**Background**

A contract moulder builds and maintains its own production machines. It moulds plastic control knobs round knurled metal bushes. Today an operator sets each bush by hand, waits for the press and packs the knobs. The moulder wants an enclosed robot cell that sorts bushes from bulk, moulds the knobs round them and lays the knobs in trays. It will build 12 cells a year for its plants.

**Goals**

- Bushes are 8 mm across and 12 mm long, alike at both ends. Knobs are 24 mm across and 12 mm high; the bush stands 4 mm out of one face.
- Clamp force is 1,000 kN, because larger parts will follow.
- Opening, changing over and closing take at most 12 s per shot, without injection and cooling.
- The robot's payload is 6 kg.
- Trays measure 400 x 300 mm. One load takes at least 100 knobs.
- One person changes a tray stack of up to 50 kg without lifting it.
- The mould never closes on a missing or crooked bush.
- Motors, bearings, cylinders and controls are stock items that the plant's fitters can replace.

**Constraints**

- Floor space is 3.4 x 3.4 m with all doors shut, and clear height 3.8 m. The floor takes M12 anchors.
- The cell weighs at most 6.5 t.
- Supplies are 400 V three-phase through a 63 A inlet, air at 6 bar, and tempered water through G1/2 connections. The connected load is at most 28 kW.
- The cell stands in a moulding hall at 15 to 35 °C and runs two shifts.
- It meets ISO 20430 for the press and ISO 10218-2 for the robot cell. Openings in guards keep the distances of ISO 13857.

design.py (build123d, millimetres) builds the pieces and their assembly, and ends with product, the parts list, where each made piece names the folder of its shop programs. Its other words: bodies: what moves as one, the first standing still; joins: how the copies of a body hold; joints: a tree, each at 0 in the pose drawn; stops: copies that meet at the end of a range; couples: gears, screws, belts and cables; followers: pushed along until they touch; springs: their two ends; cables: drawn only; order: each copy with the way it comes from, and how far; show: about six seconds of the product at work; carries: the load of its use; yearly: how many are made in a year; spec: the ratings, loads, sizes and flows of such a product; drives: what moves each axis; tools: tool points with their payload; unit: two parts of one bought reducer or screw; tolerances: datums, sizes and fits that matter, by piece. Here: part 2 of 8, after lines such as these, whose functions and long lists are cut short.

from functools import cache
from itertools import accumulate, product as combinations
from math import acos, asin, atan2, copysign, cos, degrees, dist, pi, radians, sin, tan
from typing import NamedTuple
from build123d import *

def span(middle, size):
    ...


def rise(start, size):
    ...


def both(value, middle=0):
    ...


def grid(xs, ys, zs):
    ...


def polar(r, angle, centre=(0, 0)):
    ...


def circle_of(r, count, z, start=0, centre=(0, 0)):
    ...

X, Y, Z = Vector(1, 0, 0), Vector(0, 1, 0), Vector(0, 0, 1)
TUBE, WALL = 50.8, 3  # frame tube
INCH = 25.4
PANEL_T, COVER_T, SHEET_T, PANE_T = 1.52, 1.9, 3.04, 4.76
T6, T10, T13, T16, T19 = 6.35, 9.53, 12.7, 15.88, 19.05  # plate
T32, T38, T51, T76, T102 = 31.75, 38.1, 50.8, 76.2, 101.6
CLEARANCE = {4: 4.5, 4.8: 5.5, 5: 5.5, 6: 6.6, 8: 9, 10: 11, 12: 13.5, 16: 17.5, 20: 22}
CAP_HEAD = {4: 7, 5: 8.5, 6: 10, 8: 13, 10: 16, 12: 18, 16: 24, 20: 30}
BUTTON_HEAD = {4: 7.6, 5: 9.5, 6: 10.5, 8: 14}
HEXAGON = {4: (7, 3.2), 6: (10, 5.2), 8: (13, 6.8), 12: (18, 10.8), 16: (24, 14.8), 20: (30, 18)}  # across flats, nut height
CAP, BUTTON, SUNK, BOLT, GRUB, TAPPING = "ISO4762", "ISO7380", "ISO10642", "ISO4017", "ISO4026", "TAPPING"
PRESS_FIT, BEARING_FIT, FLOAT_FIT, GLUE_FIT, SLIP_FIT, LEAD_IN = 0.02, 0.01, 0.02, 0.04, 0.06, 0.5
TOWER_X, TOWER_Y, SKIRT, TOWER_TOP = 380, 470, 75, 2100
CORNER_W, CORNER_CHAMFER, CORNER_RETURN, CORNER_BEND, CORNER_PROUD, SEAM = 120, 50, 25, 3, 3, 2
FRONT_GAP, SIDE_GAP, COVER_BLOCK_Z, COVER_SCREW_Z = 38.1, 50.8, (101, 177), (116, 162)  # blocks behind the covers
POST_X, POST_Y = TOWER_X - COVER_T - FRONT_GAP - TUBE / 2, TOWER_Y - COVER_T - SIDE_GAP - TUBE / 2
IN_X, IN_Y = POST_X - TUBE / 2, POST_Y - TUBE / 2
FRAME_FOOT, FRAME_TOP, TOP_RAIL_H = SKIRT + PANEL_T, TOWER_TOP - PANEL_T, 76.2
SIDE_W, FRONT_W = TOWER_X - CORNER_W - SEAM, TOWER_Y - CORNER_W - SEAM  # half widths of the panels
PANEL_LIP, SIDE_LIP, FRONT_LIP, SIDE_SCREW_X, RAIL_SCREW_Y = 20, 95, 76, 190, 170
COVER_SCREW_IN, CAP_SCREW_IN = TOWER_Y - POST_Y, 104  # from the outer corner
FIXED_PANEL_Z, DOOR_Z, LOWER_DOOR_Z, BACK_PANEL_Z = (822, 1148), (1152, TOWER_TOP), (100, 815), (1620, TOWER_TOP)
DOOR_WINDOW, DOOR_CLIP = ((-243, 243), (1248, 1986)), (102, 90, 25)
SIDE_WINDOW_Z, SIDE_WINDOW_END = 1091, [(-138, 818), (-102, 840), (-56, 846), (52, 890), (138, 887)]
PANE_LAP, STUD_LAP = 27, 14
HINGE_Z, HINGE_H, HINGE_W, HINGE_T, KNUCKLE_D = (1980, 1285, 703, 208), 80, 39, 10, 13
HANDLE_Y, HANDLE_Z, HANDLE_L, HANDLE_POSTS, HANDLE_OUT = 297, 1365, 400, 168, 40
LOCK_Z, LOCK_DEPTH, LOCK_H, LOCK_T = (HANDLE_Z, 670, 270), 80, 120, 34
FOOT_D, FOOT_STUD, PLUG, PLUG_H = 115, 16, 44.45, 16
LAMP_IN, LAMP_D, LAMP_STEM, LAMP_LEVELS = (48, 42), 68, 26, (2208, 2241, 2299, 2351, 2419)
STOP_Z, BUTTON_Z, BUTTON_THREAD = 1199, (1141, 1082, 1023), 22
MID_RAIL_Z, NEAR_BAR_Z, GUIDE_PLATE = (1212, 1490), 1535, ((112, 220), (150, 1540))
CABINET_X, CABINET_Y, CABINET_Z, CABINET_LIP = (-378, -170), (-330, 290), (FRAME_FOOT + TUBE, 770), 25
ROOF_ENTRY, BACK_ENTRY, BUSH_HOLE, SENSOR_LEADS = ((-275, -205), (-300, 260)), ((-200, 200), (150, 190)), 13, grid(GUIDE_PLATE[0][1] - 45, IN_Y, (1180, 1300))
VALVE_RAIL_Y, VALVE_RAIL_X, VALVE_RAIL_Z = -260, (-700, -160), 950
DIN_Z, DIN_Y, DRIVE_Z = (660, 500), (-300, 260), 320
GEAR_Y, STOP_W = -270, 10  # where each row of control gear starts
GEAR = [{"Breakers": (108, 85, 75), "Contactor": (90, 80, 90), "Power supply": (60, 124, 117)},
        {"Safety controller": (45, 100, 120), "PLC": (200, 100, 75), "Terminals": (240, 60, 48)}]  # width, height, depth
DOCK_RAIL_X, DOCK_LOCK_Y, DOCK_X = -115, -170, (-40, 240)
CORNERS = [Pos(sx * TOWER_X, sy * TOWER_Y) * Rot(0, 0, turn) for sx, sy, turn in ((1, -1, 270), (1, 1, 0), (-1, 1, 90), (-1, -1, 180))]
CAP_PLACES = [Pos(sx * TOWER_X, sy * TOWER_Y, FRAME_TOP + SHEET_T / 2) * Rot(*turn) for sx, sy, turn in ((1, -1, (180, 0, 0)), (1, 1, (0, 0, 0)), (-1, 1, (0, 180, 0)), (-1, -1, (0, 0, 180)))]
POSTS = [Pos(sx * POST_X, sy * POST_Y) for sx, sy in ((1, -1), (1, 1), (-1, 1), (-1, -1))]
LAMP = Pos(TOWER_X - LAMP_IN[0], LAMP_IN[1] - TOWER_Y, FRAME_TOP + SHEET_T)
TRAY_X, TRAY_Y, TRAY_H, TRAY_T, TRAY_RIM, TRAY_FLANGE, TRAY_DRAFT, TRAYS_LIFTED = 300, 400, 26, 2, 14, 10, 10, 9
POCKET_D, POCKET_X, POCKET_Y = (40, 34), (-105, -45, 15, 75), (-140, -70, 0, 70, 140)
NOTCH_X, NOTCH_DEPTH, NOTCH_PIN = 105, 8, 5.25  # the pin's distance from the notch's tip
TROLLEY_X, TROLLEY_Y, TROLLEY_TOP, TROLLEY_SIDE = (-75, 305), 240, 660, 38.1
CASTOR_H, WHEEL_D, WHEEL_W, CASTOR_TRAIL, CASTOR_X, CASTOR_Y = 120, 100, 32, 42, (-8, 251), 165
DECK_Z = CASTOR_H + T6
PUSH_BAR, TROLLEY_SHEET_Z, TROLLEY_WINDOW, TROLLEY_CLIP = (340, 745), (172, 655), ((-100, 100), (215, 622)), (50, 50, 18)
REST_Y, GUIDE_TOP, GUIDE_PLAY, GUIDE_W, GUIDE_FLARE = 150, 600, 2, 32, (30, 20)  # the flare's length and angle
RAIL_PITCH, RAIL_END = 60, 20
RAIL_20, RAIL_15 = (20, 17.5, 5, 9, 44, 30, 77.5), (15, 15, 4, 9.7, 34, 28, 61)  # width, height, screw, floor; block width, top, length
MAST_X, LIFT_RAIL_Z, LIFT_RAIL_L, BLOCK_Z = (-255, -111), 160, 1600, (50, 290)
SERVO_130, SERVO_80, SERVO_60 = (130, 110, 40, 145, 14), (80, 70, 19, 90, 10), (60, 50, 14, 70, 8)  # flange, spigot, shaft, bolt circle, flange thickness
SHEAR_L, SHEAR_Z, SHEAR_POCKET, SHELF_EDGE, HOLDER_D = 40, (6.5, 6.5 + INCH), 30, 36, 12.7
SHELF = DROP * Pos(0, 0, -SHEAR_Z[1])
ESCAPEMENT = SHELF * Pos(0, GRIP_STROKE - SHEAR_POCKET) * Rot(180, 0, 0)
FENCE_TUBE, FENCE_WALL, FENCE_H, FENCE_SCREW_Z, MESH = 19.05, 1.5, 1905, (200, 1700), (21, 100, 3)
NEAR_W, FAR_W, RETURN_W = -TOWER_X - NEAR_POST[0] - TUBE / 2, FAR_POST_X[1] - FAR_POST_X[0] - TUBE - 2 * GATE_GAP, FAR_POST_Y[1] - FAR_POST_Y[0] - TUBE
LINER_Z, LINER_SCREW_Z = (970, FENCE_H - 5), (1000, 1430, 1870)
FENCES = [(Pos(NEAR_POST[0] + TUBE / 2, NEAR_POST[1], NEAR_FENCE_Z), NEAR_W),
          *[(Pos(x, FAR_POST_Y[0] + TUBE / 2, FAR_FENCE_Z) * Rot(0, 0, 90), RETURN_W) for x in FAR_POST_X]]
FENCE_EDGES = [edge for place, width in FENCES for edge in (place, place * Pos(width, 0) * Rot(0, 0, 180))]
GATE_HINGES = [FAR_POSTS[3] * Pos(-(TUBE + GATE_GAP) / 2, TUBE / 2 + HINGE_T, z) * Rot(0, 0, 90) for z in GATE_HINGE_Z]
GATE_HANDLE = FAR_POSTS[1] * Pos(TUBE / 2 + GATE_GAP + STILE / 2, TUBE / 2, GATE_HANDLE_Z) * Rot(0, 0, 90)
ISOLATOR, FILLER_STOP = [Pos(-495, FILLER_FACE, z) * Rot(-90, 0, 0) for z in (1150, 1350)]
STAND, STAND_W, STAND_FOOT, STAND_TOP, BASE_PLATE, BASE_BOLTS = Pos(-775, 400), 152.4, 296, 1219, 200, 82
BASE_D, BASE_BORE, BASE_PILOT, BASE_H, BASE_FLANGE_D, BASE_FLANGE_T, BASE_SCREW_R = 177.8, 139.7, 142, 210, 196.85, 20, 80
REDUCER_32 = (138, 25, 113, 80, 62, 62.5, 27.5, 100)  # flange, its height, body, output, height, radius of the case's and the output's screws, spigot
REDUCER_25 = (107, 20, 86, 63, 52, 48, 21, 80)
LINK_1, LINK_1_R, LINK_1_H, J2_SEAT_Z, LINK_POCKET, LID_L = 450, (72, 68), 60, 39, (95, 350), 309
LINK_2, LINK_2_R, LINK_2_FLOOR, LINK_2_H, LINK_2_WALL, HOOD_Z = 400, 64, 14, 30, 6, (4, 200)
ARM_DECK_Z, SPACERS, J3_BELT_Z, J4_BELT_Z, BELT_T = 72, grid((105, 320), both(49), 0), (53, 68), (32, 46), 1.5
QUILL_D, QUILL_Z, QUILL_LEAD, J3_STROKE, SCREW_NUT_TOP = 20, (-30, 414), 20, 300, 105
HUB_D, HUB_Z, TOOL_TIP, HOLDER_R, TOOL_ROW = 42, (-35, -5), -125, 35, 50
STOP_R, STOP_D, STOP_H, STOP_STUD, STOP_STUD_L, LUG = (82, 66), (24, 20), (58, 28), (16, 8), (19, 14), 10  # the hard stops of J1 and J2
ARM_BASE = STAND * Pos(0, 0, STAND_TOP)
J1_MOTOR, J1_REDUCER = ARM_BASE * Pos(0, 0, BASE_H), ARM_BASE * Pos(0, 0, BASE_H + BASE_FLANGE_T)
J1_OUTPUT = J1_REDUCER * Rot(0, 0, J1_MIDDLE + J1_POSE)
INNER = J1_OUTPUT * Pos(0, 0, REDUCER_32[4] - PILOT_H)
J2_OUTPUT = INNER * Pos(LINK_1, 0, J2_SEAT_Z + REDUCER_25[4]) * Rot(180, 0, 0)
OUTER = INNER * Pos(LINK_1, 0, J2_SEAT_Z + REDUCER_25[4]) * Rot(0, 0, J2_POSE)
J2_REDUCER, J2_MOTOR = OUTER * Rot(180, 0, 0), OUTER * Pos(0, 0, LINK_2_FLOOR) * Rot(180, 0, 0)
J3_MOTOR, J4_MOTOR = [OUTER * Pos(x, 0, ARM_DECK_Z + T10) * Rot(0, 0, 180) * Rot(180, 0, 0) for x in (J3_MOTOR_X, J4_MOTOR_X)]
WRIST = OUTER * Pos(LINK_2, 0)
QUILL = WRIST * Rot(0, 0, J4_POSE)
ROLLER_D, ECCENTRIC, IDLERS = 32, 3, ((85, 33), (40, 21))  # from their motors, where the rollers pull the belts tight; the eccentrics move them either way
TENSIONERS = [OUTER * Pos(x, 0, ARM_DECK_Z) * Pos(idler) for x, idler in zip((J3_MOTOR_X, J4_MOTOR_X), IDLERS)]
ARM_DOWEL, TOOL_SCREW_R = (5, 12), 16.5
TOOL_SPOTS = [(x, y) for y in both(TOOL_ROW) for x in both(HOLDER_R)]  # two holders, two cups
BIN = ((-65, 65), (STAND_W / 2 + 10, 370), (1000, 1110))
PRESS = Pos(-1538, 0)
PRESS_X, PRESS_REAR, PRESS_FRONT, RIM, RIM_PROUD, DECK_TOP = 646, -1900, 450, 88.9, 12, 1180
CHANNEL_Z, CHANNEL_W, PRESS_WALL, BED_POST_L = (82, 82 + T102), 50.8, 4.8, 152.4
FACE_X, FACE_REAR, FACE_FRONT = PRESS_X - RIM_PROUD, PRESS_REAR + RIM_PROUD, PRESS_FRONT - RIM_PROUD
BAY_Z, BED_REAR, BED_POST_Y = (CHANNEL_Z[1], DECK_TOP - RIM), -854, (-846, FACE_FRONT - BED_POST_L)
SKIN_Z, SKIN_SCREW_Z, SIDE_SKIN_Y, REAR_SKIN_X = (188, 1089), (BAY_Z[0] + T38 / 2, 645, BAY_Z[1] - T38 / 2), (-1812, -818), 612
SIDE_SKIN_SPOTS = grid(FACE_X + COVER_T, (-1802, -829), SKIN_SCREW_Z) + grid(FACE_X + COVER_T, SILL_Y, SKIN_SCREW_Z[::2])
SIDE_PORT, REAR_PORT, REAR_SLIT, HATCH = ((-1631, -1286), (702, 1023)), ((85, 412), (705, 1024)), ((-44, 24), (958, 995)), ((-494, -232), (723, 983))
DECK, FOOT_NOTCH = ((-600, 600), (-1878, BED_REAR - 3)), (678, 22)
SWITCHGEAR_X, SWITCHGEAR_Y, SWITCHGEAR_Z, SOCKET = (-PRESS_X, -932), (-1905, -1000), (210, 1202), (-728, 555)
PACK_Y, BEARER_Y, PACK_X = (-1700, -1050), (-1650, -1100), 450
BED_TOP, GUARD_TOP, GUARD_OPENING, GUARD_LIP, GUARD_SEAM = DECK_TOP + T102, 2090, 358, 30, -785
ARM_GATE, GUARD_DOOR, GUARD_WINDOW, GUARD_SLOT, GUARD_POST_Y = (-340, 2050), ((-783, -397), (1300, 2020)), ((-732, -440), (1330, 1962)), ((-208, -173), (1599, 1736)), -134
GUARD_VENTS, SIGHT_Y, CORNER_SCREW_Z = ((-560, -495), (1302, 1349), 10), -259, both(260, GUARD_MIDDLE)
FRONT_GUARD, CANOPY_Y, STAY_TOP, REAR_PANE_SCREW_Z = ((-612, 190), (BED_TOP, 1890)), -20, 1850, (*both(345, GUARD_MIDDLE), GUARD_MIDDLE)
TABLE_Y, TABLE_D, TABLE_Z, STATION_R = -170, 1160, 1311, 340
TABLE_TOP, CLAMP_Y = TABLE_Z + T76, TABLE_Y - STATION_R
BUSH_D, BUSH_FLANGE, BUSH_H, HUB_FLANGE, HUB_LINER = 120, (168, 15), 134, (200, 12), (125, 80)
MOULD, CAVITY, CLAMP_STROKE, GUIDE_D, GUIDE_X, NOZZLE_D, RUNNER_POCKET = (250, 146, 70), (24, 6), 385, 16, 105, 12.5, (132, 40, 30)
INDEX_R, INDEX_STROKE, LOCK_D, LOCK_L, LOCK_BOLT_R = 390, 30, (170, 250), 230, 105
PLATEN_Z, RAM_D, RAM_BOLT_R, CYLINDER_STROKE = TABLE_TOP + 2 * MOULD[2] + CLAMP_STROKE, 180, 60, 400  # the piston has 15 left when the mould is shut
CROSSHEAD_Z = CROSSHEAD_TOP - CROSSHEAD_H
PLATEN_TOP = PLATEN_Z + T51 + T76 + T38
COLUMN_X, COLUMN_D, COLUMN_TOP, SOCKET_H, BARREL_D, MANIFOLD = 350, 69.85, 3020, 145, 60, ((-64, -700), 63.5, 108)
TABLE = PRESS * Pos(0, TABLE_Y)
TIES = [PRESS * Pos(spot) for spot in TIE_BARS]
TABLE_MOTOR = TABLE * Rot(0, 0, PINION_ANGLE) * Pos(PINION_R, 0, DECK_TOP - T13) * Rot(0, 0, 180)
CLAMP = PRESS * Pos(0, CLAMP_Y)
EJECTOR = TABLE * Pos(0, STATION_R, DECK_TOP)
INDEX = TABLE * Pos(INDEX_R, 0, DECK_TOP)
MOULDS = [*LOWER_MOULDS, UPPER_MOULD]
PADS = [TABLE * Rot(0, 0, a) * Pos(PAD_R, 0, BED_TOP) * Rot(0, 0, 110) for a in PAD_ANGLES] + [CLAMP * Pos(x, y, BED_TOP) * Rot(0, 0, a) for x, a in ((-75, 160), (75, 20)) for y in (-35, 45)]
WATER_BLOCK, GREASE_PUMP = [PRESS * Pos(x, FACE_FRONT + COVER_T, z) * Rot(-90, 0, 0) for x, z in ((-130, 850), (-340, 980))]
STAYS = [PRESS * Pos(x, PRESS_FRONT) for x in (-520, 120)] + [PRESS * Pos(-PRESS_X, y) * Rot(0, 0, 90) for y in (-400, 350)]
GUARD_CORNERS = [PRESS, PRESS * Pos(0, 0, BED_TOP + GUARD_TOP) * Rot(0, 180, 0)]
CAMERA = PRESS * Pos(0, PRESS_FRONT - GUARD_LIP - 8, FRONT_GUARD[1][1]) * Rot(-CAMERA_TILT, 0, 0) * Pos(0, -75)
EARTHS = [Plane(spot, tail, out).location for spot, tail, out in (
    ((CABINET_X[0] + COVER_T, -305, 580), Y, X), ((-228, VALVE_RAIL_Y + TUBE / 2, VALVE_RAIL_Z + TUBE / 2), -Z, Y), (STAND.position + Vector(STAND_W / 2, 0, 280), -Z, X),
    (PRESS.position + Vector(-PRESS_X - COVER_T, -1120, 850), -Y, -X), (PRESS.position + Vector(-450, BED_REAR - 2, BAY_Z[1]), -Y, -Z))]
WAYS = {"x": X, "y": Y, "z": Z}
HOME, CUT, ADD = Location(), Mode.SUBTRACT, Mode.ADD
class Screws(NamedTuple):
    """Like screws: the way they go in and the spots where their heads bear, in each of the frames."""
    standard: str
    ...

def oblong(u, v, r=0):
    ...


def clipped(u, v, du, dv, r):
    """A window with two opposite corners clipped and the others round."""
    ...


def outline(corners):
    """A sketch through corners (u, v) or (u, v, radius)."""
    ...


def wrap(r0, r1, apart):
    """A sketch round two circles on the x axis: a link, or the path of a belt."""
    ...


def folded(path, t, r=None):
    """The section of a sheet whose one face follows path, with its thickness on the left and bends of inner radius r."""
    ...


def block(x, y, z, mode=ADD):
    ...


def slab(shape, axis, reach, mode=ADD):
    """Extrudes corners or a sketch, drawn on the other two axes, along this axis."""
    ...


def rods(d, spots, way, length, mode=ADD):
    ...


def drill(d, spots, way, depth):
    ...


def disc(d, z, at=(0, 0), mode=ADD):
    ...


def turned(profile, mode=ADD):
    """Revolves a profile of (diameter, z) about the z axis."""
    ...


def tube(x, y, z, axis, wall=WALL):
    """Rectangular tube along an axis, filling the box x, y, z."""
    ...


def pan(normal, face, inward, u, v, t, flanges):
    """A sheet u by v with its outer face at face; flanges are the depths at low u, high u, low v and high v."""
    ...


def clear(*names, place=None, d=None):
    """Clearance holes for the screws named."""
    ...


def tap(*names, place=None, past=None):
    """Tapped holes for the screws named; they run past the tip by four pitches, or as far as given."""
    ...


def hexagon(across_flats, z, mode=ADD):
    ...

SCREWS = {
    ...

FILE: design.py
    "Shear screw": Screws(CAP, 4, 45, Y, grid(both(11), -SHEAR_L, -14), [ESCAPEMENT]),
    "Chute screw": Screws(BUTTON, 4, 12, -X, grid(SHELF_EDGE + SHEET_T, both(5.5), -T16 / 2), [SHELF]),
    "Fence screw": Screws(CAP, 6, 8, -X, grid(FENCE_WALL, 0, FENCE_SCREW_Z), FENCE_EDGES[:1] + FENCE_EDGES[2:]),
    "Fence tower screw": Screws(TAPPING, 4.8, 13, -X, grid(FENCE_WALL, 0, FENCE_SCREW_Z), FENCE_EDGES[1:2]),
    "Liner screw": Screws(BUTTON, 5, 10, -Y, grid((FENCE_TUBE / 2, NEAR_W - FENCE_TUBE / 2), FENCE_TUBE / 2 + T6 + PANE_T, LINER_SCREW_Z), [FENCES[0][0]]),
    "Gate hinge screw": Screws(BUTTON, 5, 10, X, grid(-HINGE_T - WALL, -21, both(22)), GATE_HINGES),
    "Gate screw": Screws(BUTTON, 5, 10, X, grid(-HINGE_T - WALL, 24, both(22)), GATE_HINGES),
    "Gate handle screw": Screws(CAP, 6, 50, X, grid(-WALL, 0, both(HANDLE_POSTS)), [GATE_HANDLE]),
    "Isolator screw": Screws(BUTTON, 4, 8, -Z, grid(both(42), both(78), 4), [ISOLATOR]),
    "Base bolt": Screws(CAP, 12, 30, -Z, grid(both(BASE_BOLTS), both(BASE_BOLTS), T16), [ARM_BASE]),
    "Base foot screw": Screws(SUNK, 8, 30, Z, circle_of(BASE_SCREW_R, 4, 0), [ARM_BASE]),
    "Base flange screw": Screws(CAP, 6, 30, -Z, circle_of(BASE_SCREW_R, 6, BASE_H + BASE_FLANGE_T, 30), [ARM_BASE]),
    "J1 motor screw": Screws(CAP, 6, 20, Z, circle_of(SERVO_80[3] / 2, 4, -SERVO_80[4], 45), [J1_MOTOR]),
    "J1 case screw": Screws(CAP, 6, 40, -Z, circle_of(REDUCER_32[5], 6, REDUCER_32[1]), [J1_REDUCER]),
    "J1 output screw": Screws(CAP, 8, 30, -Z, circle_of(REDUCER_32[6], 6, REDUCER_32[4] + 18), [J1_OUTPUT]),
    "J2 case screw": Screws(CAP, 5, 30, -Z, circle_of(REDUCER_25[5], 6, REDUCER_25[1]), [J2_REDUCER]),
    "J2 output screw": Screws(CAP, 8, 30, -Z, circle_of(REDUCER_25[6], 6, REDUCER_25[4] + 19), [J2_OUTPUT]),
    "Arm motor screw": Screws(CAP, 5, 16, Z, circle_of(SERVO_60[3] / 2, 4, -SERVO_60[4], 45), [J2_MOTOR, J3_MOTOR, J4_MOTOR]),
    "Link lid screw": Screws(BUTTON, 4, 10, -Z, grid((30, LID_L), both(56), LINK_1_H + PANEL_T), [INNER]),
    "Spline ring screw": Screws(CAP, 4, 16, -Z, circle_of(32, 4, LINK_2_FLOOR + 7, 45), [WRIST]),
    "Nut ring screw": Screws(CAP, 4, 14, -Z, circle_of(28.5, 4, ARM_DECK_Z + T10 + 6, 45), [WRIST]),
    "Deck screw": Screws(CAP, 6, 80, -Z, [(x, y, ARM_DECK_Z + T10) for x, y, _ in SPACERS], [OUTER]),
    "Tensioner screw": Screws(CAP, 5, 16, -Z, [(-ECCENTRIC, 0, T10)], TENSIONERS),
    "Hood screw": Screws(BUTTON, 4, 8, Y, grid((60, LINK_2 - 60), -LINK_2_R - PANEL_T, 22), [OUTER, WRIST * Rot(0, 0, 180)]),
    "Hub screw": Screws(GRUB, 6, 12, -X, [(QUILL_D / 2 + 11, 0, HUB_Z[1] - 10)], [QUILL]),
    "Tool screw": Screws(CAP, 4, 12, Z, circle_of(TOOL_SCREW_R, 3, HUB_Z[0] - T6, 60), [QUILL]),
    "Holder screw": Screws(CAP, 5, 20, -Z, [(*spot, HUB_Z[0] - T6 + T10) for spot in TOOL_SPOTS], [QUILL]),
    "Stop lug": Screws(CAP, LUG, 16, Z, [(0, 0, 0)], [link * Pos(r, 0) for link, r in zip((INNER, OUTER), STOP_R)]),
    "Bin screw": Screws(BUTTON, 6, 10, -Y, grid(both(40), STAND_W / 2 + SHEET_T, BIN[2][0] + 45), [STAND]),
    "End skin screw": Screws(BUTTON, 6, 12, Y, grid(both(595), FACE_REAR - COVER_T, SKIN_SCREW_Z) + grid(0, FACE_REAR - COVER_T, SKIN_SCREW_Z[::2]), [PRESS])
    .also(-Y, grid(both(595), FACE_FRONT + COVER_T, SKIN_SCREW_Z)),
    "Side skin screw": Screws(BUTTON, 6, 12, -X, SIDE_SKIN_SPOTS, [PRESS]).also(X, [(-x, y, z) for x, y, z in SIDE_SKIN_SPOTS]),
    "Hatch screw": Screws(BUTTON, 4, 6, Y, grid((HATCH[0][0] + 12, HATCH[0][1] - 12), FACE_REAR - COVER_T - SHEET_T, (HATCH[1][0] + 12, HATCH[1][1] - 12)), [PRESS]),
    "Press deck screw": Screws(BUTTON, 6, 10, -Z, grid(both(DECK[0][1] - 15), (-1825, -1370, -915), DECK_TOP + SHEET_T), [PRESS]),
    "Fixing screw": Screws(CAP, 6, 10, -X, [(FACE_X, -772, 1076)], [PRESS]).also(Z, [(FACE_X - TUBE / 2, -520, BAY_Z[1] - T38)]),  # spare fixing points for the user's lines
    "Service screw": Screws(BUTTON, 6, 12, -Z, grid(both(70), 0, 3), [WATER_BLOCK, GREASE_PUMP]),
    "Switchgear screw": Screws(BUTTON, 8, 12, X, grid(-PRESS_X - COVER_T, (-1750, -1150), DECK_TOP - RIM / 2), [PRESS]),
    "Switchgear lid screw": Screws(BUTTON, 4, 8, X, grid(SWITCHGEAR_X[1] - COVER_T, (SWITCHGEAR_Y[0] + 60, SWITCHGEAR_Y[1] - 60), (SWITCHGEAR_Z[0] + 16, SWITCHGEAR_Z[1] - 16)), [PRESS]),
    "Controller screw": Screws(BUTTON, 6, 12, X, grid(-PRESS_X - COVER_T - 3, (-1650, -1250), (390, 885)), [PRESS]),
    "Socket screw": Screws(BUTTON, 4, 8, Y, grid(both(48, SOCKET[0]), SWITCHGEAR_Y[0] + COVER_T - 5, SOCKET[1]), [PRESS]),
    "Pack bolt": Screws(CAP, 8, 16, -Z, grid(both(PACK_X + 25), BEARER_Y, CHANNEL_Z[1] + 8), [PRESS]),
    "Bed bolt": Screws(CAP, 12, 130, -Z, grid(both(PRESS_X - RIM / 2), (-600, 300), BED_TOP), [PRESS]),
    "Bush screw": Screws(CAP, 8, 30, -Z, circle_of(73, 4, BED_TOP + BUSH_FLANGE[1], 45), TIES),
    "Pad screw": Screws(CAP, 8, 30, -Z, [(0, 0, 16)], PADS),
    "Table hub screw": Screws(CAP, 8, 25, -Z, circle_of(90, 4, TABLE_TOP + HUB_FLANGE[1]), [TABLE]),
    "Collar screw": Screws(GRUB, 8, 16, -X, [(BUSH_D / 2 + 16, 0, TABLE_TOP + HUB_FLANGE[1] + 8.5)], [TABLE * Rot(0, 0, a) for a in (45, 225)]),
    "Belt ring screw": Screws(SUNK, 8, 40, Z, circle_of(450, 8, TABLE_Z - INCH, 22.5), [TABLE]),
    "Table motor screw": Screws(CAP, 10, 25, Z, circle_of(SERVO_130[3] / 2, 4, -SERVO_130[4], 45), [TABLE_MOTOR]),
    "Motor plate screw": Screws(CAP, 12, 30, Z, grid(both(30), both(86), 0), [TABLE_MOTOR]),
    "Ejector bolt": Screws(CAP, 10, 30, Z, grid(0, both(45), -16), [EJECTOR, INDEX]),
    "Rod lock bolt": Screws(CAP, 16, 50, Z, circle_of(LOCK_BOLT_R, 4, DECK_TOP - 25, 45), TIES[2:]),
    "Cylinder bolt": Screws(CAP, 20, 80, Z, grid(both(180), both(110), DECK_TOP - 50), [CLAMP]),
    "Ram bolt": Screws(CAP, 20, 180, Z, circle_of(RAM_BOLT_R, 6, CROSSHEAD_Z), [CLAMP]),
    "Mould bolt": Screws(CAP, 10, 75, -Z, grid(both(105), both(52), MOULD[2] - 12), MOULDS),
    "Manifold bolt": Screws(CAP, 10, 130, -Z, [(*MANIFOLD[0], PLATEN_TOP + MANIFOLD[2])], [PRESS]),
    "Guard screw": Screws(BUTTON, 6, 12, -Z, [spot for xs, ys in (((-600, -400, 400, 600), BED_REAR + 18), (both(PRESS_X - 18), (-750, -380)), (18 - PRESS_X, 400), ((-560, -280, 150), PRESS_FRONT - 18))
                                              for spot in grid(xs, ys, BED_TOP + COVER_T)], [PRESS]),
    "Guard door screw": Screws(BUTTON, 4, 6, -X, grid(PRESS_X + COVER_T, (GUARD_DOOR[0][0] + 20, GUARD_DOOR[0][1] - 20), (1418, 1931)), [PRESS]),
    "Corner screw": Screws(BUTTON, 6, 12, -X, grid(PRESS_X, GUARD_SEAM - 18, CORNER_SCREW_Z), GUARD_CORNERS),
    "Rear pane screw": Screws(BUTTON, 5, 12, Y, grid(both(GUARD_OPENING - 13), BED_REAR + GUARD_LIP - T6, REAR_PANE_SCREW_Z), [PRESS]),
    "Sight pane screw": Screws(BUTTON, 4, 8, -X, grid(COVER_T + PANE_T - PRESS_X, SIGHT_Y + 10, (1380, 1663, 1950)), [PRESS]),
    "Stay bolt": Screws(CAP, 8, 55, -Y, grid(0, T38, (DECK_TOP + 22, BED_TOP - 18)), STAYS),
    "Canopy screw": Screws(BUTTON, 4, 12, -Z, grid(both(PRESS_X - 18), (30, 380), GUARD_TOP + PANE_T), [PRESS]).also(-Y, grid((-500, -200, 60), PRESS_FRONT + PANE_T, FRONT_GUARD[1][1] - 18)),
    "Gate stop": Screws(BOLT, 8, 80, -Z, [(PRESS_X - 18, -521, GUARD_TOP + 64)], [PRESS]),
    "Bracket screw": Screws(BUTTON, 4, 8, -Z, grid(both(30), PRESS_FRONT - 16, FRONT_GUARD[1][1] + SHEET_T), [PRESS]),
    "Camera screw": Screws(CAP, 4, 16, -Z, grid(both(32), 0, SHEET_T + 5), [CAMERA]),
    "Earth screw": Screws(BUTTON, 6, 10, -Z, [(0, 0, 1)], EARTHS),
}


# Standard parts

def make_screw(standard, d, length):
    shank = [(d, -length + 0.1 * d), (0.8 * d, -length), (0, -length)]
    with BuildPart() as part:
        if standard == CAP:
            top, head = d, CAP_HEAD[d]
            turned([(0, top), (0.9 * head, top), (head, 0.9 * top), (head, 0), (d, 0)] + shank)
        elif standard == BUTTON:
            top, head = 0.55 * d, BUTTON_HEAD[d]
            turned([(0, top), (0.8 * d, top), (0.85 * head, 0.55 * top), (head, 0.15 * top), (head, 0), (d, 0)] + shank)
        elif standard == TAPPING:
            top, head = 0.8 * d, 1.9 * d
            turned([(0, top), (0.67 * head, top), (head, 0.6 * top), (head, 0), (d, 0), (d, 0.8 * d - length), (0.2 * d, -length), (0, -length)])
        elif standard == SUNK:
            top = 0
            turned([(0, 0), (2.24 * d, 0), (d, -0.62 * d)] + shank)
        else:
            top = 0
            turned([(0, 0), (d, 0)] + shank)
        if standard == BOLT:
            hexagon(HEXAGON[d][0], (0, 0.64 * d))
        else:
            hexagon((0.8 if standard == CAP else 0.55) * d, (top - 0.4 * d, top), CUT)
    return part.part


def nut(d):
    across_flats, height = HEXAGON[d]
    with BuildPart() as part:
        hexagon(across_flats, (0, height))
        disc(d, (0, height), mode=CUT)
    return part.part


def sleeve(outer, bore, z):
    """A plain ring, or with no bore a pin."""
    with BuildPart() as part:
        disc(outer, z)
        if bore:
            disc(bore, z, mode=CUT)
    return part.part


def servo(size, length, spigot_height=3):
    """A servo motor's case, with its face at z = 0 and its shaft along +z."""
    flange, spigot, shaft, bolts, plate = size
    with BuildPart() as part:
        slab(oblong(span(0, flange), span(0, flange), 0.06 * flange), "z", (-length, 0))
        drill(0.22 * flange, circle_of(bolts / 2, 4, -plate, 45), -Z, length)
        drill(0.3 * flange, circle_of(0.68 * flange, 4, -plate, 45), -Z, length)
        drill(0.085 * flange + 0.4, circle_of(bolts / 2, 4, 0, 45), -Z, plate)
        disc(spigot - SLIP_FIT, (0, spigot_height))
        block(rise(flange / 2, 14), span(0, 22), rise(-length + 6, 34))  # keyed sockets for power and encoder
        disc(shaft + SLIP_FIT, (-0.8 * length, spigot_height), mode=CUT)
        disc(flange / 2 + 1, both(0.2 * length + SLIP_FIT, -0.45 * length), mode=CUT)
    return part.part


def rotor(size, length, shaft_length):
    flange, _, shaft = size[:3]
    with BuildPart() as part:
        turned([(0, 1 - 0.8 * length), (shaft, 1 - 0.8 * length), (shaft, shaft_length - LEAD_IN), (shaft - 2 * LEAD_IN, shaft_length), (0, shaft_length)])
        disc(flange / 2, both(0.2 * length, -0.45 * length))
    return part.part


def rail_section(width, height, grow=0):
    w, top = width / 2 + grow, height + grow
    half = [(w, 0), (w, 0.35 * height), (w - 2, 0.45 * height), (w - 2, 0.6 * height - grow), (w, 0.7 * height - grow), (w, top)]
    return half + [(-u, v) for u, v in half[::-1]]


def guide_rail(size, length):
    """A profile rail along +x, standing on z = 0."""
    width, height, screw, floor = size[:4]
    holes = grid(range(RAIL_END, length, RAIL_PITCH), 0, height)
    with BuildPart() as part:
        slab(rail_section(width, height), "x", (0, length))
        drill(CLEARANCE[screw], holes, -Z, height)
        drill(CAP_HEAD[screw] + 1, holes, -Z, height - floor)
    return part.part


def guide_block(size, screws):
    width, height, _, _, across, top, length = size
    with BuildPart() as part:
        slab(oblong(span(0, across), (4.5, top), 1.5), "x", span(0, length))
        slab(rail_section(width, height, SLIP_FIT / 2), "x", span(0, length), CUT)
        tap(screws, past=1.5)
    return part.part


def pulley(d, bore, z, teeth):
    """The flanges and the hub's clamp screws are not drawn"""
    with BuildPart() as part:
        disc(d, z)
        disc(bore, z, mode=CUT)
        drill(1.7 * d / teeth, circle_of(d / 2 - 0.25 * d / teeth, teeth, z[0]), Z, z[1] - z[0])
    return part.part


def belt_path(wheels):
    """A sketch round wheels (centre, radius), taken anticlockwise; one with a negative radius presses in from outside."""
    spans = []
    for (a, r0), (b, r1) in zip(wheels, wheels[1:] + wheels[:1]):
        angle = degrees(atan2(b[1] - a[1], b[0] - a[0]) - acos((r0 - r1) / dist(a, b)))
        spans.append((polar(r0, angle, a), polar(r1, angle, b)))
    with BuildSketch(mode=Mode.PRIVATE) as sketch:
        with BuildLine():
            for ends, (start, _) in zip(spans, spans[1:] + spans[:1]):
                run = Line(*ends)
                TangentArc(run @ 1, start, tangent=run % 1)
        make_face()
    return sketch.sketch


def belt(d0, d1, apart, t, z, idler=None):
    """Only its back is drawn, without the teeth"""
    with BuildPart() as part:
        for out, mode in ((t, ADD), (0, CUT)):
            slab(belt_path([((0, 0), d0 / 2 + out), ((apart, 0), d1 / 2 + out)] + [(idler, out - t - ROLLER_D / 2)] * bool(idler)), "z", z, mode)
    return part.part


def flat(shape, axis, reach, clearing=(), tapping=()):
    """A plate or bar, with its clearance holes and its holes tapped through."""
    with BuildPart() as part:
        slab(shape, axis, reach)
        clear(*clearing)
        tap(*tapping)
    return part.part


def member(x, y, z, axis, tapping=(), wall=WALL, place=None):
    """A sawn tube, with the holes that are tapped in its wall."""
    with BuildPart() as part:
        tube(x, y, z, axis, wall)
        tap(*tapping, place=place)
    return part.part


# Tower frame

def make_tower_post():
    return member(span(0, TUBE), span(0, TUBE), (FRAME_FOOT, FRAME_TOP), "z")


def make_lock_post():
    return member(span(0, TUBE), span(0, TUBE), (FRAME_FOOT, FRAME_TOP), "z", ["Lock screw"], place=POSTS[1])


def make_foot_plug():
    with BuildPart() as part:
        slab(oblong(span(0, PLUG), span(0, PLUG), WALL), "z", (0, PLUG_H))
        disc(FOOT_STUD, (0, PLUG_H), mode=CUT)
    return part.part


def make_tower_foot():
    with BuildPart() as part:
        turned([(0, 0), (FOOT_D, 0), (FOOT_D, 13), (FOOT_D - 14, 21), (48, 28), (34, 48), (FOOT_STUD, 48), (FOOT_STUD, 130), (0, 130)])
    return part.part


def make_foot_nut():
    return nut(FOOT_STUD)


def make_bottom_side_rail():
    return member(both(IN_X), span(-POST_Y, TUBE), rise(FRAME_FOOT, TUBE), "x", ["Side panel screw"])


def make_top_side_rail():
    return member(both(IN_X), span(-POST_Y, TUBE), rise(FRAME_TOP, -TOP_RAIL_H), "x", ["Side panel screw", "Cap screw"])


def make_top_cross_rail():
    return member(span(-POST_X, TUBE), both(IN_Y), rise(FRAME_TOP, -TOP_RAIL_H), "y", ["Back panel screw"])


def make_cross_rail():
    with BuildPart() as part:
        tube(span(0, TUBE), both(IN_Y), span(0, TUBE), "y")
        drill(6, grid(0, both(RAIL_SCREW_Y), TUBE / 2), -Z, 2 * WALL)
    return part.part


def make_mid_rail():
    return member((MAST_X[1] + TUBE / 2, IN_X), span(POST_Y, TUBE), (0, TUBE), "x")


def make_near_bar():
    return member(both(IN_X), span(-POST_Y, INCH), rise(NEAR_BAR_Z, INCH), "x", wall=2)


def make_valve_rail():
    return member(VALVE_RAIL_X, span(VALVE_RAIL_Y, TUBE), rise(VALVE_RAIL_Z, TUBE), "x", ["Valve screw", "Earth screw"], place=HOME)

def cover_block(depth):
    with BuildPart() as part:
        block(span(0, INCH), (-depth, 0), COVER_BLOCK_Z)
        drill(6, grid(0, 0, COVER_SCREW_Z), -Y, 15)
    return part.part


def make_side_block():
    return cover_block(SIDE_GAP)


def make_front_block():
    return cover_block(FRONT_GAP)


def make_guide_plate():
    """Carries the two stack sensors; its row of holes takes the ties of their leads."""
    with BuildPart() as part:
        slab(oblong(*GUIDE_PLATE, 5), "y", rise(IN_Y, -T6))
        drill(9, grid(GUIDE_PLATE[0][1] - 45, IN_Y, range(1060, 1380, 40)), -Y, T6)
        drill(BUSH_HOLE, SENSOR_LEADS, -Y, T6)
        tap("Sensor screw", place=HOME)
    return part.part


# Tower skin

def corner_cover():
    """A corner cover about its outer corner, with its flats along -x and -y."""
    w, c = CORNER_W, CORNER_CHAMFER
    slab(folded([(-CORNER_RETURN, -w), (0, -w), (0, -c), (-c, 0), (-w, 0), (-w, -CORNER_RETURN)], COVER_T, CORNER_BEND), "z", (SKIRT, TOWER_TOP + CORNER_PROUD))
    clear("Cover screw")


def make_hinge_cover():
    with BuildPart() as part:
        corner_cover()
        clear("Hinge screw", place=CORNERS[0])
    return part.part


def make_button_cover():
    with BuildPart() as part:
        corner_cover()
        drill(BUTTON_THREAD + 0.5, grid(-CORNER_CHAMFER / 2, -CORNER_CHAMFER / 2, (STOP_Z, *BUTTON_Z)), -X - Y, 5)
    return part.part


def make_plain_cover():
    with BuildPart() as part:
        corner_cover()
    return part.part


def make_fence_cover():
    with BuildPart() as part:
        corner_cover()
        clear("Fence tower screw", place=CORNERS[3], d=3.7)
    return part.part


def corner_cap():
    edge, c, w = -COVER_T, -CORNER_CHAMFER - 1.2, -CORNER_W + COVER_T + 0.3
    slab([(w, w, 5), (edge, w, 5), (edge, c, 5), (c, edge, 5), (w, edge, 5)], "z", span(0, SHEET_T))
    drill(CLEARANCE[6], [(-CAP_SCREW_IN, -COVER_SCREW_IN, SHEET_T)], -Z, 2 * SHEET_T)


def make_corner_cap():
    with BuildPart() as part:
        corner_cap()
    return part.part


def make_lamp_cap():
    with BuildPart() as part:
        corner_cap()
        tap("Lamp screw", place=CAP_PLACES[0])
        disc(BUSH_HOLE, both(SHEET_T), (-LAMP_IN[0], -LAMP_IN[1]), CUT)
    return part.part


def side_studs():
    x, z = SIDE_WINDOW_END[-1]
    return grid(both(x + STUD_LAP), -TOWER_Y, (SIDE_WINDOW_Z, *both(z - 90, SIDE_WINDOW_Z)))


def door_studs():
    (_, y), (low, high) = DOOR_WINDOW
    return grid(TOWER_X, both(y + STUD_LAP), (low + 60, high - 60))


def make_side_panel():
    window = [(s * x, SIDE_WINDOW_Z + s * z, 4) for s in (1, -1) for x, z in SIDE_WINDOW_END]
    with BuildPart() as part:
        pan("y", -TOWER_Y, 1, both(SIDE_W), (SKIRT, TOWER_TOP), PANEL_T, (0, 0, SIDE_LIP, SIDE_LIP))
        slab(window, "y", both(5, -TOWER_Y), CUT)
        drill(4, side_studs(), Y, PANEL_T)
        clear("Side panel screw")
    return part.part


def angle_bar(leg, z, t=3):
    return flat([(0, 0), (leg, 0), (leg, t), (t, t), (t, leg), (0, leg)], "z", z)


def make_panel_stiffener():
    """Stands behind each long edge of a side panel"""
    return angle_bar(T19, (SKIRT + 10, TOWER_TOP - 10))


def make_side_pane():
    with BuildPart() as part:
        slab(oblong(both(SIDE_WINDOW_END[-1][0] + PANE_LAP), both(SIDE_WINDOW_END[-1][1] + PANE_LAP, SIDE_WINDOW_Z), 10), "y", rise(PANEL_T - TOWER_Y, PANE_T))
        drill(5.5, side_studs(), Y, 10)
    return part.part


def make_front_panel():
    with BuildPart() as part:
        pan("x", TOWER_X, -1, both(FRONT_W), FIXED_PANEL_Z, PANEL_T, (PANEL_LIP, PANEL_LIP, FRONT_LIP, FRONT_LIP))
        clear("Front panel screw")
    return part.part


def make_back_panel():
    with BuildPart() as part:
        pan("x", -TOWER_X, 1, both(FRONT_W), BACK_PANEL_Z, PANEL_T, (PANEL_LIP, PANEL_LIP, FRONT_LIP, FRONT_LIP))
        clear("Back panel screw")
    return part.part


def make_door():
    with BuildPart() as part:
        pan("x", TOWER_X, -1, both(FRONT_W), DOOR_Z, PANEL_T, [PANEL_LIP] * 4)
        slab(clipped(*DOOR_WINDOW, *DOOR_CLIP), "x", both(5, TOWER_X), CUT)
        drill(4, door_studs(), -X, PANEL_T)
        clear("Door screw", "Handle screw", place=HOME)
    return part.part


def make_door_pane():
    with BuildPart() as part:
        slab(oblong(*[(a - PANE_LAP, b + PANE_LAP) for a, b in DOOR_WINDOW], 10), "x", rise(TOWER_X - PANEL_T, -PANE_T))
        drill(5.5, door_studs(), -X, 10)
    return part.part


def make_lower_door():
    with BuildPart() as part:
        slab(oblong(both(FRONT_W), LOWER_DOOR_Z, 6), "x", rise(TOWER_X, -T6))
        clear("Lower door screw", "Lock plate screw", place=HOME)
        drill(22, [(TOWER_X, HANDLE_Y - 30, LOWER_DOOR_Z[1] - 60)], -X, T6)  # finger hole
    return part.part


def make_pane_stud():
    return sleeve(4, 0, (0, 12))


def make_pane_nut():
    return nut(4)


def hinge_leaf(side, knuckles):
    block((-HINGE_T, 0), (side * (KNUCKLE_D + 1) / 2, side * HINGE_W), span(0, HINGE_H))
    for z in knuckles:
        block((-HINGE_T, 0), (0, side * HINGE_W), z)
        disc(KNUCKLE_D, z)


def make_hinge_leaf():
    with BuildPart() as part:
        hinge_leaf(-1, [(-HINGE_H / 2, -HINGE_H / 4), (HINGE_H / 4, HINGE_H / 2)])
        disc(6, span(0, HINGE_H))
        tap("Hinge screw", past=1.5)
    return part.part


def make_door_leaf():
    with BuildPart() as part:
        hinge_leaf(1, [span(0, HINGE_H / 2 - SLIP_FIT)])
        disc(6 + SLIP_FIT, span(0, HINGE_H), mode=CUT)
        tap("Door screw", past=1.5)
    return part.part


def make_handle():
    return flat(oblong(rise(TOWER_X + HANDLE_OUT, T19), span(HANDLE_Y, T19), 3), "z", span(HANDLE_Z, HANDLE_L), tapping=["Handle screw"])


def make_handle_post():
    return sleeve(12.7, CLEARANCE[6], (0, HANDLE_OUT))


def make_guard_lock():
    with BuildPart() as part:
        block((-LOCK_DEPTH, -32), (-LOCK_T, 0), span(0, LOCK_H))
        block((-40, 0), (-62, -23), span(0, LOCK_H - 20))
        rods(16, [(-60, -17, -LOCK_H / 2)], -Z, 18)
        clear("Lock screw")
    return part.part


def lock_plate(*tapping):
    """What a lock's magnet pulls on"""
    return flat(oblong(span(-42, 36), span(0, LOCK_H - 20), 3), "x", (0, T6), tapping=tapping)


def make_lock_plate():
    return lock_plate()


def make_lower_lock_plate():
    return lock_plate("Lock plate screw")


def make_lamp_base():
    stem, body = (z - LAMP.position.Z for z in LAMP_LEVELS[:2])
    with BuildPart() as part:
        turned([(14, 0), (52, 0), (52, 6), (30, 6), (30, 24), (LAMP_STEM, 28), (LAMP_STEM, stem - 8), (LAMP_D, stem + 6), (LAMP_D, body), (0, body), (0, stem), (14, stem)])
        clear("Lamp screw")
    return part.part


def lamp_tier(k):
    low, high = (z - LAMP.position.Z for z in LAMP_LEVELS[k:k + 2])
    with BuildPart() as part:
        turned([(0, low), (LAMP_D, low), (LAMP_D, low + 5), (LAMP_D - 3, low + 6), (LAMP_D - 3, high, 2), (0, high)])
    return part.part


def make_green_lamp():
    return lamp_tier(1)


def make_yellow_lamp():
    return lamp_tier(2)


def make_red_lamp():
    return lamp_tier(3)


def make_stop_button():
    with BuildPart() as part:
        turned([(0, -24), (BUTTON_THREAD, -24), (BUTTON_THREAD, 0), (30, 0), (30, 12), (26, 14), (30, 24), (40, 28), (40, 38, 5), (0, 38)])
    return part.part


def make_push_button():
    with BuildPart() as part:
        turned([(0, -24), (BUTTON_THREAD, -24), (BUTTON_THREAD, 0), (30, 0), (29, 10), (23, 10), (23, 12), (0, 12)])
    return part.part


def make_button_ring():
    return sleeve(29, BUTTON_THREAD, rise(-COVER_T, -6))


def switch_handle(z):
    slab(oblong(span(0, 64), span(0, 64), 6), "z", rise(z, 8))
    disc(52, rise(z, 18))
    slab(oblong(span(0, 14), span(0, 58), 5), "z", rise(z, 36))
    drill(8, [(-7, 16, z + 27)], X, 14)  # for the padlock


# Controls

def cabinet_shell(x, y, z):
    """Floor, back and roof in one, with a lip at each open edge. The back is at x[0]."""
    lips = [(x[1], z[1] - CABINET_LIP), (x[1], z[1]), (x[0], z[1]), (x[0], z[0]), (x[1], z[0]), (x[1], z[0] + CABINET_LIP)]
    slab(folded(lips if x[0] < x[1] else lips[::-1], COVER_T), "y", y)


def cabinet_side(x, z):
    return oblong(*[(min(s) + COVER_T, max(s) - COVER_T) for s in (x, z)], 3)


def make_cabinet_shell():
    with BuildPart() as part:
        cabinet_shell(CABINET_X, CABINET_Y, CABINET_Z)
        slab(oblong(*ROOF_ENTRY, 15), "z", both(5, CABINET_Z[1]), CUT)
        slab(oblong(*BACK_ENTRY, 15), "x", both(5, CABINET_X[0]), CUT)  # way to the floor duct
        clear("Cabinet screw", "Top hat screw", "Drive screw", "Earth screw", place=HOME)
        tap("Cabinet lid screw")
    return part.part


def entry_seal(entry, axis, face, out):
    """Closes a cable entry, with its lip on the outer face. It is split, and each cable has a hole of its own size."""
    def grown(by):
        return oblong(*[(a - by, b + by) for a, b in entry], 15 + by)

    k = "xyz".index(axis)
    with BuildPart() as part:
        slab(grown(4), axis, rise(face, 1.5 * out))
        slab(grown(0), axis, rise(face, -2 * COVER_T * out))
        for run in CABLES:
            for (_, a, _), (_, b, _) in zip(run["through"], run["through"][1:]):
                if min(a[k], b[k]) < face < max(a[k], b[k]) and all(low < v < high for v, (low, high) in zip(a[:k] + a[k + 1:], entry)):
                    drill(run["d"], [(*a[:k], face - 5, *a[k + 1:])], WAYS[axis], 10)
    return part.part


def make_roof_grommet():
    return entry_seal(ROOF_ENTRY, "z", CABINET_Z[1], 1)


def make_back_grommet():
    return entry_seal(BACK_ENTRY, "x", CABINET_X[0], -1)


def make_cable_bush():
    with BuildPart() as part:
        turned([(9, 1.5), (17, 1.5), (17, 0), (BUSH_HOLE, 0), (BUSH_HOLE, -5), (BUSH_HOLE - 2, -6), (9, -6)])
    return part.part


def make_cabinet_nut():
    return nut(4)


def make_earth_tag():
    with BuildPart() as part:
        slab(wrap(6, 2.5, 10), "z", (0, 1))
        rods(5, [(8, 0, 2.7)], X, 12)
        disc(6.4, (0, 1), mode=CUT)
    return part.part


def make_cabinet_side():
    return flat(cabinet_side(CABINET_X, CABINET_Z), "y", (0, COVER_T))


def make_cabinet_lid():
    return flat(oblong(CABINET_Y, CABINET_Z, 4), "x", rise(CABINET_X[1], COVER_T), ["Cabinet lid screw"])


def make_top_hat_rail():
    """EN 60715, 35 x 7.5."""
    half = [(0, 13.5), (6.5, 13.5), (6.5, 17.5), (7.5, 17.5), (7.5, 12.5), (1, 12.5)]
    with BuildPart() as part:
        slab(half + [(x, -z) for x, z in half[::-1]], "y", DIN_Y)
        clear("Top hat screw")
    return part.part


def rail_device(width, height, depth):
    """Control gear that clips on the top-hat rail, with its terminals on the shoulders."""
    with BuildPart() as part:
        block((3.5, 0.7 * depth), span(0, width), span(0, height))
        block((10, depth), span(0, width), span(0, height / 2))
        block((0, 7.5), span(0, width), span(0, 27.2), CUT)
        block((6.5, 7.5), span(0, width), span(0, 35), CUT)
    return part.part


def make_isolator():
    """The cell's main switch, in its own case outside the fence. Its handle takes a padlock"""
    with BuildPart() as part:
        slab(oblong(span(0, 104), span(0, 172), 6), "z", (0, 4))
        slab(oblong(span(0, 100), span(0, 140), 8), "z", (0, 80))
        switch_handle(80)
        rods(24, grid(both(22), 70, 30), Y, 22)  # glands
        clear("Isolator screw")
    return part.part


def make_breakers():
    return rail_device(*GEAR[0]["Breakers"])


def make_contactor():
    return rail_device(*GEAR[0]["Contactor"])


def make_power_supply():
    return rail_device(*GEAR[0]["Power supply"])


def make_plc():
    return rail_device(*GEAR[1]["PLC"])


def make_safety_controller():
    return rail_device(*GEAR[1]["Safety controller"])


def make_terminals():
    return rail_device(*GEAR[1]["Terminals"])


def make_end_stop():
    with BuildPart() as part:
        add(rail_device(STOP_W, 45, 24))
        drill(4, [(24, 0, 0)], -X, 24)
    return part.part


def drive_unit(width, depth):
    with BuildPart() as part:
        block((0, 3), span(0, width), span(0, 226))
        block((3, depth), span(0, width), span(0, 190))
        for y in range(-width // 2 + 8, width // 2 - 8, 10):
            block((8, 40), rise(y, 4), span(0, 190), CUT)  # heat sink
        clear("Drive screw")
    return part.part


def make_lift_drive():
    return drive_unit(70, 165)


def make_arm_drive():
    return drive_unit(200, 170)


def make_feeder_controller():
    return drive_unit(90, 130)


def make_valve_terminal():
    with BuildPart() as part:
        block(span(0, 200), span(0, 50), (0, 6))
        block(span(0, 160), span(0, 80), (6, 50))
        for x in range(-70, 71, 20):
            block(span(x, 18), span(0, 70), (50, 85))
        clear("Valve screw")
    return part.part


def make_air_unit():
    """Filter, regulator and dump valve, with a G1/4 inlet."""
    with BuildPart() as part:
        block(span(0, 200), span(0, 50), (0, 6))
        block(span(0, 150), span(0, 50), (6, 70))
        rods(40, grid((-50, 0, 50), 0, 70), Z, 50)
        drill(13.2, [(-75, 0, 45)], X, 12)
        rods(14, [(0, 25, 45)], Y, 12)  # the dump valve's plug
        clear("Valve screw")
    return part.part


# Trays and trolley

def tray_face(t, margin=0):
    """The room under a tray's skin at depth t: the tray is the one at 0 less the one at its thickness."""
    flange, deck, inside = TRAY_RIM + TRAY_T - t, TRAY_H - t, 3 + t
    lean = atan2((POCKET_D[0] - POCKET_D[1]) / 2, TRAY_H)
    floor, mouth = (d / 2 + (t - TRAY_T) * tan(pi / 4 - lean / 2) for d in POCKET_D[::-1])
    foot = 2 * (TRAY_FLANGE + t * tan(radians(45 - TRAY_DRAFT / 2)))
    with BuildPart(mode=Mode.PRIVATE) as part:
        block(span(0, TRAY_X + margin), span(0, TRAY_Y + margin), (-10, flange))
        with BuildSketch(Plane.XY.offset(flange)):
            RectangleRounded(TRAY_X - foot, TRAY_Y - foot, 16 - foot / 2 + TRAY_FLANGE)
        extrude(amount=deck - flange, taper=TRAY_DRAFT)
        fillet(part.edges().group_by(Axis.Z)[-1], 3 + TRAY_T - t)
        with BuildPart(mode=Mode.PRIVATE) as pocket:
            turned([(0, TRAY_T - t), (2 * floor, TRAY_T - t, inside), (2 * mouth, deck, 3 + TRAY_T - t), (2 * mouth + 11, deck), (2 * mouth + 11, deck + 1), (0, deck + 1)])
        with Locations(*grid(POCKET_X, POCKET_Y, 0)):
            add(pocket.part, mode=CUT)
    return part.part


def tray_notches():
    edge, tip = TRAY_Y / 2 + NOTCH_DEPTH, TRAY_Y / 2 - NOTCH_DEPTH
    return [outline([(x - side * 2 * NOTCH_DEPTH, side * edge), (x, side * tip, 2), (x + side * 2 * NOTCH_DEPTH, side * edge)]) for x in both(NOTCH_X) for side in (1, -1)]


def make_tray():
    """Turned half round, a tray stands with its pockets on the deck of the one below."""
    with BuildPart() as part:
        add(tray_face(0))
        add(tray_face(TRAY_T), mode=CUT)
        for notch in tray_notches():
            slab(notch, "z", (0, TRAY_H), CUT)
    return part.part


def make_trolley_side():
    return member(TROLLEY_X, span(0, TROLLEY_SIDE), rise(DECK_Z, INCH), "x", wall=2)


def make_trolley_end():
    return member(span(0, INCH), both(TROLLEY_Y - TROLLEY_SIDE), rise(DECK_Z, INCH), "y", wall=2)


def make_castor_plate():
    with BuildPart() as part:
        slab(oblong(span(0, 84), both(TROLLEY_Y - 10), 5), "z", rise(CASTOR_H, T6))
        tap("Castor screw", place=Pos(CASTOR_X[0], 0))
    return part.part


def make_stack_rest():
    return member((TROLLEY_X[0], TROLLEY_X[1] - INCH / 2 - 4), span(0, INCH), rise(DECK_Z + INCH, TUBE), "x", wall=2)


def make_stack_guide():
    """Its flared tips gather the stack as it comes down."""
    flare = [(0, GUIDE_TOP - 1), (0, GUIDE_TOP + 6), polar(GUIDE_FLARE[0], 90 + GUIDE_FLARE[1], (0, GUIDE_TOP + 6))]
    with BuildPart() as part:
        slab(folded([(0, GUIDE_W), (0, 0), (GUIDE_W, 0)], SHEET_T), "z", (DECK_Z + INCH, GUIDE_TOP))
        for axis in "xy":
            slab(folded(flare[::-1], SHEET_T), axis, (3 * SHEET_T, GUIDE_W))
    return part.part


def push_bar_slope():
    return atan2(PUSH_BAR[0] - TROLLEY_X[1] + INCH / 2, PUSH_BAR[1] - TROLLEY_TOP)


def make_trolley_post():
    """Its top is mitred to the arm of the push bar."""
    with BuildPart() as part:
        tube(span(0, INCH), span(0, INCH), (DECK_Z + INCH, TROLLEY_TOP + INCH), "z", 2)
        split(bisect_by=Plane((0, 0, TROLLEY_TOP), z_dir=(sin(push_bar_slope() / 2), 0, cos(push_bar_slope() / 2))), keep=Keep.BOTTOM)
    return part.part


def push_arm_length():
    return (PUSH_BAR[1] - TROLLEY_TOP) / cos(push_bar_slope())


def make_push_arm():
    with BuildPart() as part:
        tube(span(0, INCH), span(0, INCH), (-INCH, push_arm_length() + INCH / 2), "z", 2)
        split(bisect_by=Plane((0, 0, 0), z_dir=(-sin(push_bar_slope() / 2), 0, cos(push_bar_slope() / 2))), keep=Keep.TOP)
    return part.part


def make_push_bar():
    return member(span(0, INCH), both(TROLLEY_Y - INCH), span(push_arm_length(), INCH), "y", wall=2)


def trolley_studs():
    (_, y), (low, high) = TROLLEY_WINDOW
    return grid(TROLLEY_X[1] - 10, both(y + STUD_LAP), (low + 40, high - 40))


def make_trolley_front():
    with BuildPart() as part:
        slab(oblong(both(TROLLEY_Y - INCH), TROLLEY_SHEET_Z), "x", rise(TROLLEY_X[1] - 10, -PANEL_T))
        slab(clipped(*TROLLEY_WINDOW, *TROLLEY_CLIP), "x", both(20, TROLLEY_X[1]), CUT)
        drill(4, trolley_studs(), -X, PANEL_T)
    return part.part


def make_trolley_pane():
    (y0, y1), (z0, z1) = TROLLEY_WINDOW
    with BuildPart() as part:
        slab(oblong((y0 - PANE_LAP, y1 + PANE_LAP), (z0 - 10, z1 + 10), 10), "x", rise(TROLLEY_X[1] - 10 - PANEL_T, -PANE_T))
        drill(5.5, trolley_studs(), -X, 10)
    return part.part


def castor(trail):
    """The wheel rolls and the fork swivels; they are drawn as one, and the trolley slides"""
    axle = WHEEL_D / 2 - CASTOR_H
    with BuildPart() as part:
        slab(oblong(span(0, 64), span(0, 80), 6), "z", (-3, 0))
        disc(54, (-16, -3))
        slab([(-26, -14), (26, -14), (trail + 13, axle - 2, 6), (trail, axle - 16, 6), (trail - 16, axle - 6, 6)], "y", span(0, WHEEL_W + 10))
        block(both(WHEEL_D), span(0, WHEEL_W + 4), (-CASTOR_H, -18), CUT)
        rods(WHEEL_D, [(trail, -WHEEL_W / 2, axle)], Y, WHEEL_W)
        fillet(part.edges().filter_by(GeomType.CIRCLE).filter_by(lambda e: abs(e.radius - WHEEL_D / 2) < 0.01), 8)
        rods(14, [(trail, -WHEEL_W / 2 - 9, axle)], Y, WHEEL_W + 18)
        clear("Castor screw")
    return part.part


def make_swivel_castor():
    return castor(CASTOR_TRAIL)


def make_fixed_castor():
    return castor(0)


def make_dock_rail():
    return member(span(DOCK_RAIL_X, TUBE), both(IN_Y), rise(FRAME_FOOT, TUBE), "y", ["Dock lock screw"])


def make_dock_bracket():
    return flat(oblong((DOCK_X[0] + 20, DOCK_X[1] - 20), (TROLLEY_Y + 6, POST_Y + 10), 5), "z", rise(CABINET_Z[0], T6), tapping=["Dock guide screw"])


def make_dock_guide():
    (x0, x1), y = DOCK_X, TROLLEY_Y + 1
    return flat([(x0, y + 10), (x0 + 35, y), (x1 - 35, y), (x1, y + 10), (x1, y + 38), (x0, y + 38)], "z", rise(CABINET_Z[0] + T6, T19), ["Dock guide screw"])


def make_dock_lock():
    """The trolley stops against its magnet, which holds it during a run."""
    return flat(oblong((DOCK_RAIL_X - 20, TROLLEY_X[0] - T6), span(DOCK_LOCK_Y, 56), 3), "z", rise(CABINET_Z[0], 24), ["Dock lock screw"])


def make_dock_plate():
    """Thick enough to carry the magnet's flux"""
    return flat(oblong(span(DOCK_LOCK_Y, 60), rise(DECK_Z, INCH), 2), "x", rise(TROLLEY_X[0], -T6))


# Lift

def make_mast_upright():
    return member(span(0, TUBE), span(POST_Y, TUBE), (FRAME_FOOT + TUBE, FRAME_TOP - TOP_RAIL_H), "z", ["Limit screw"], place=Pos(MAST_X[1], 0))


def make_rail_seat():
    """The rails are shimmed true on the welded seats; the shims are not drawn"""
    with BuildPart() as part:
        block((0, LIFT_RAIL_L), span(0, T38), (-T13, 0))
        tap("Lift rail screw")
    return part.part


def make_lift_rail():
    return guide_rail(RAIL_20, LIFT_RAIL_L)


def make_lift_block():
    return guide_block(RAIL_20, "Carriage screw")
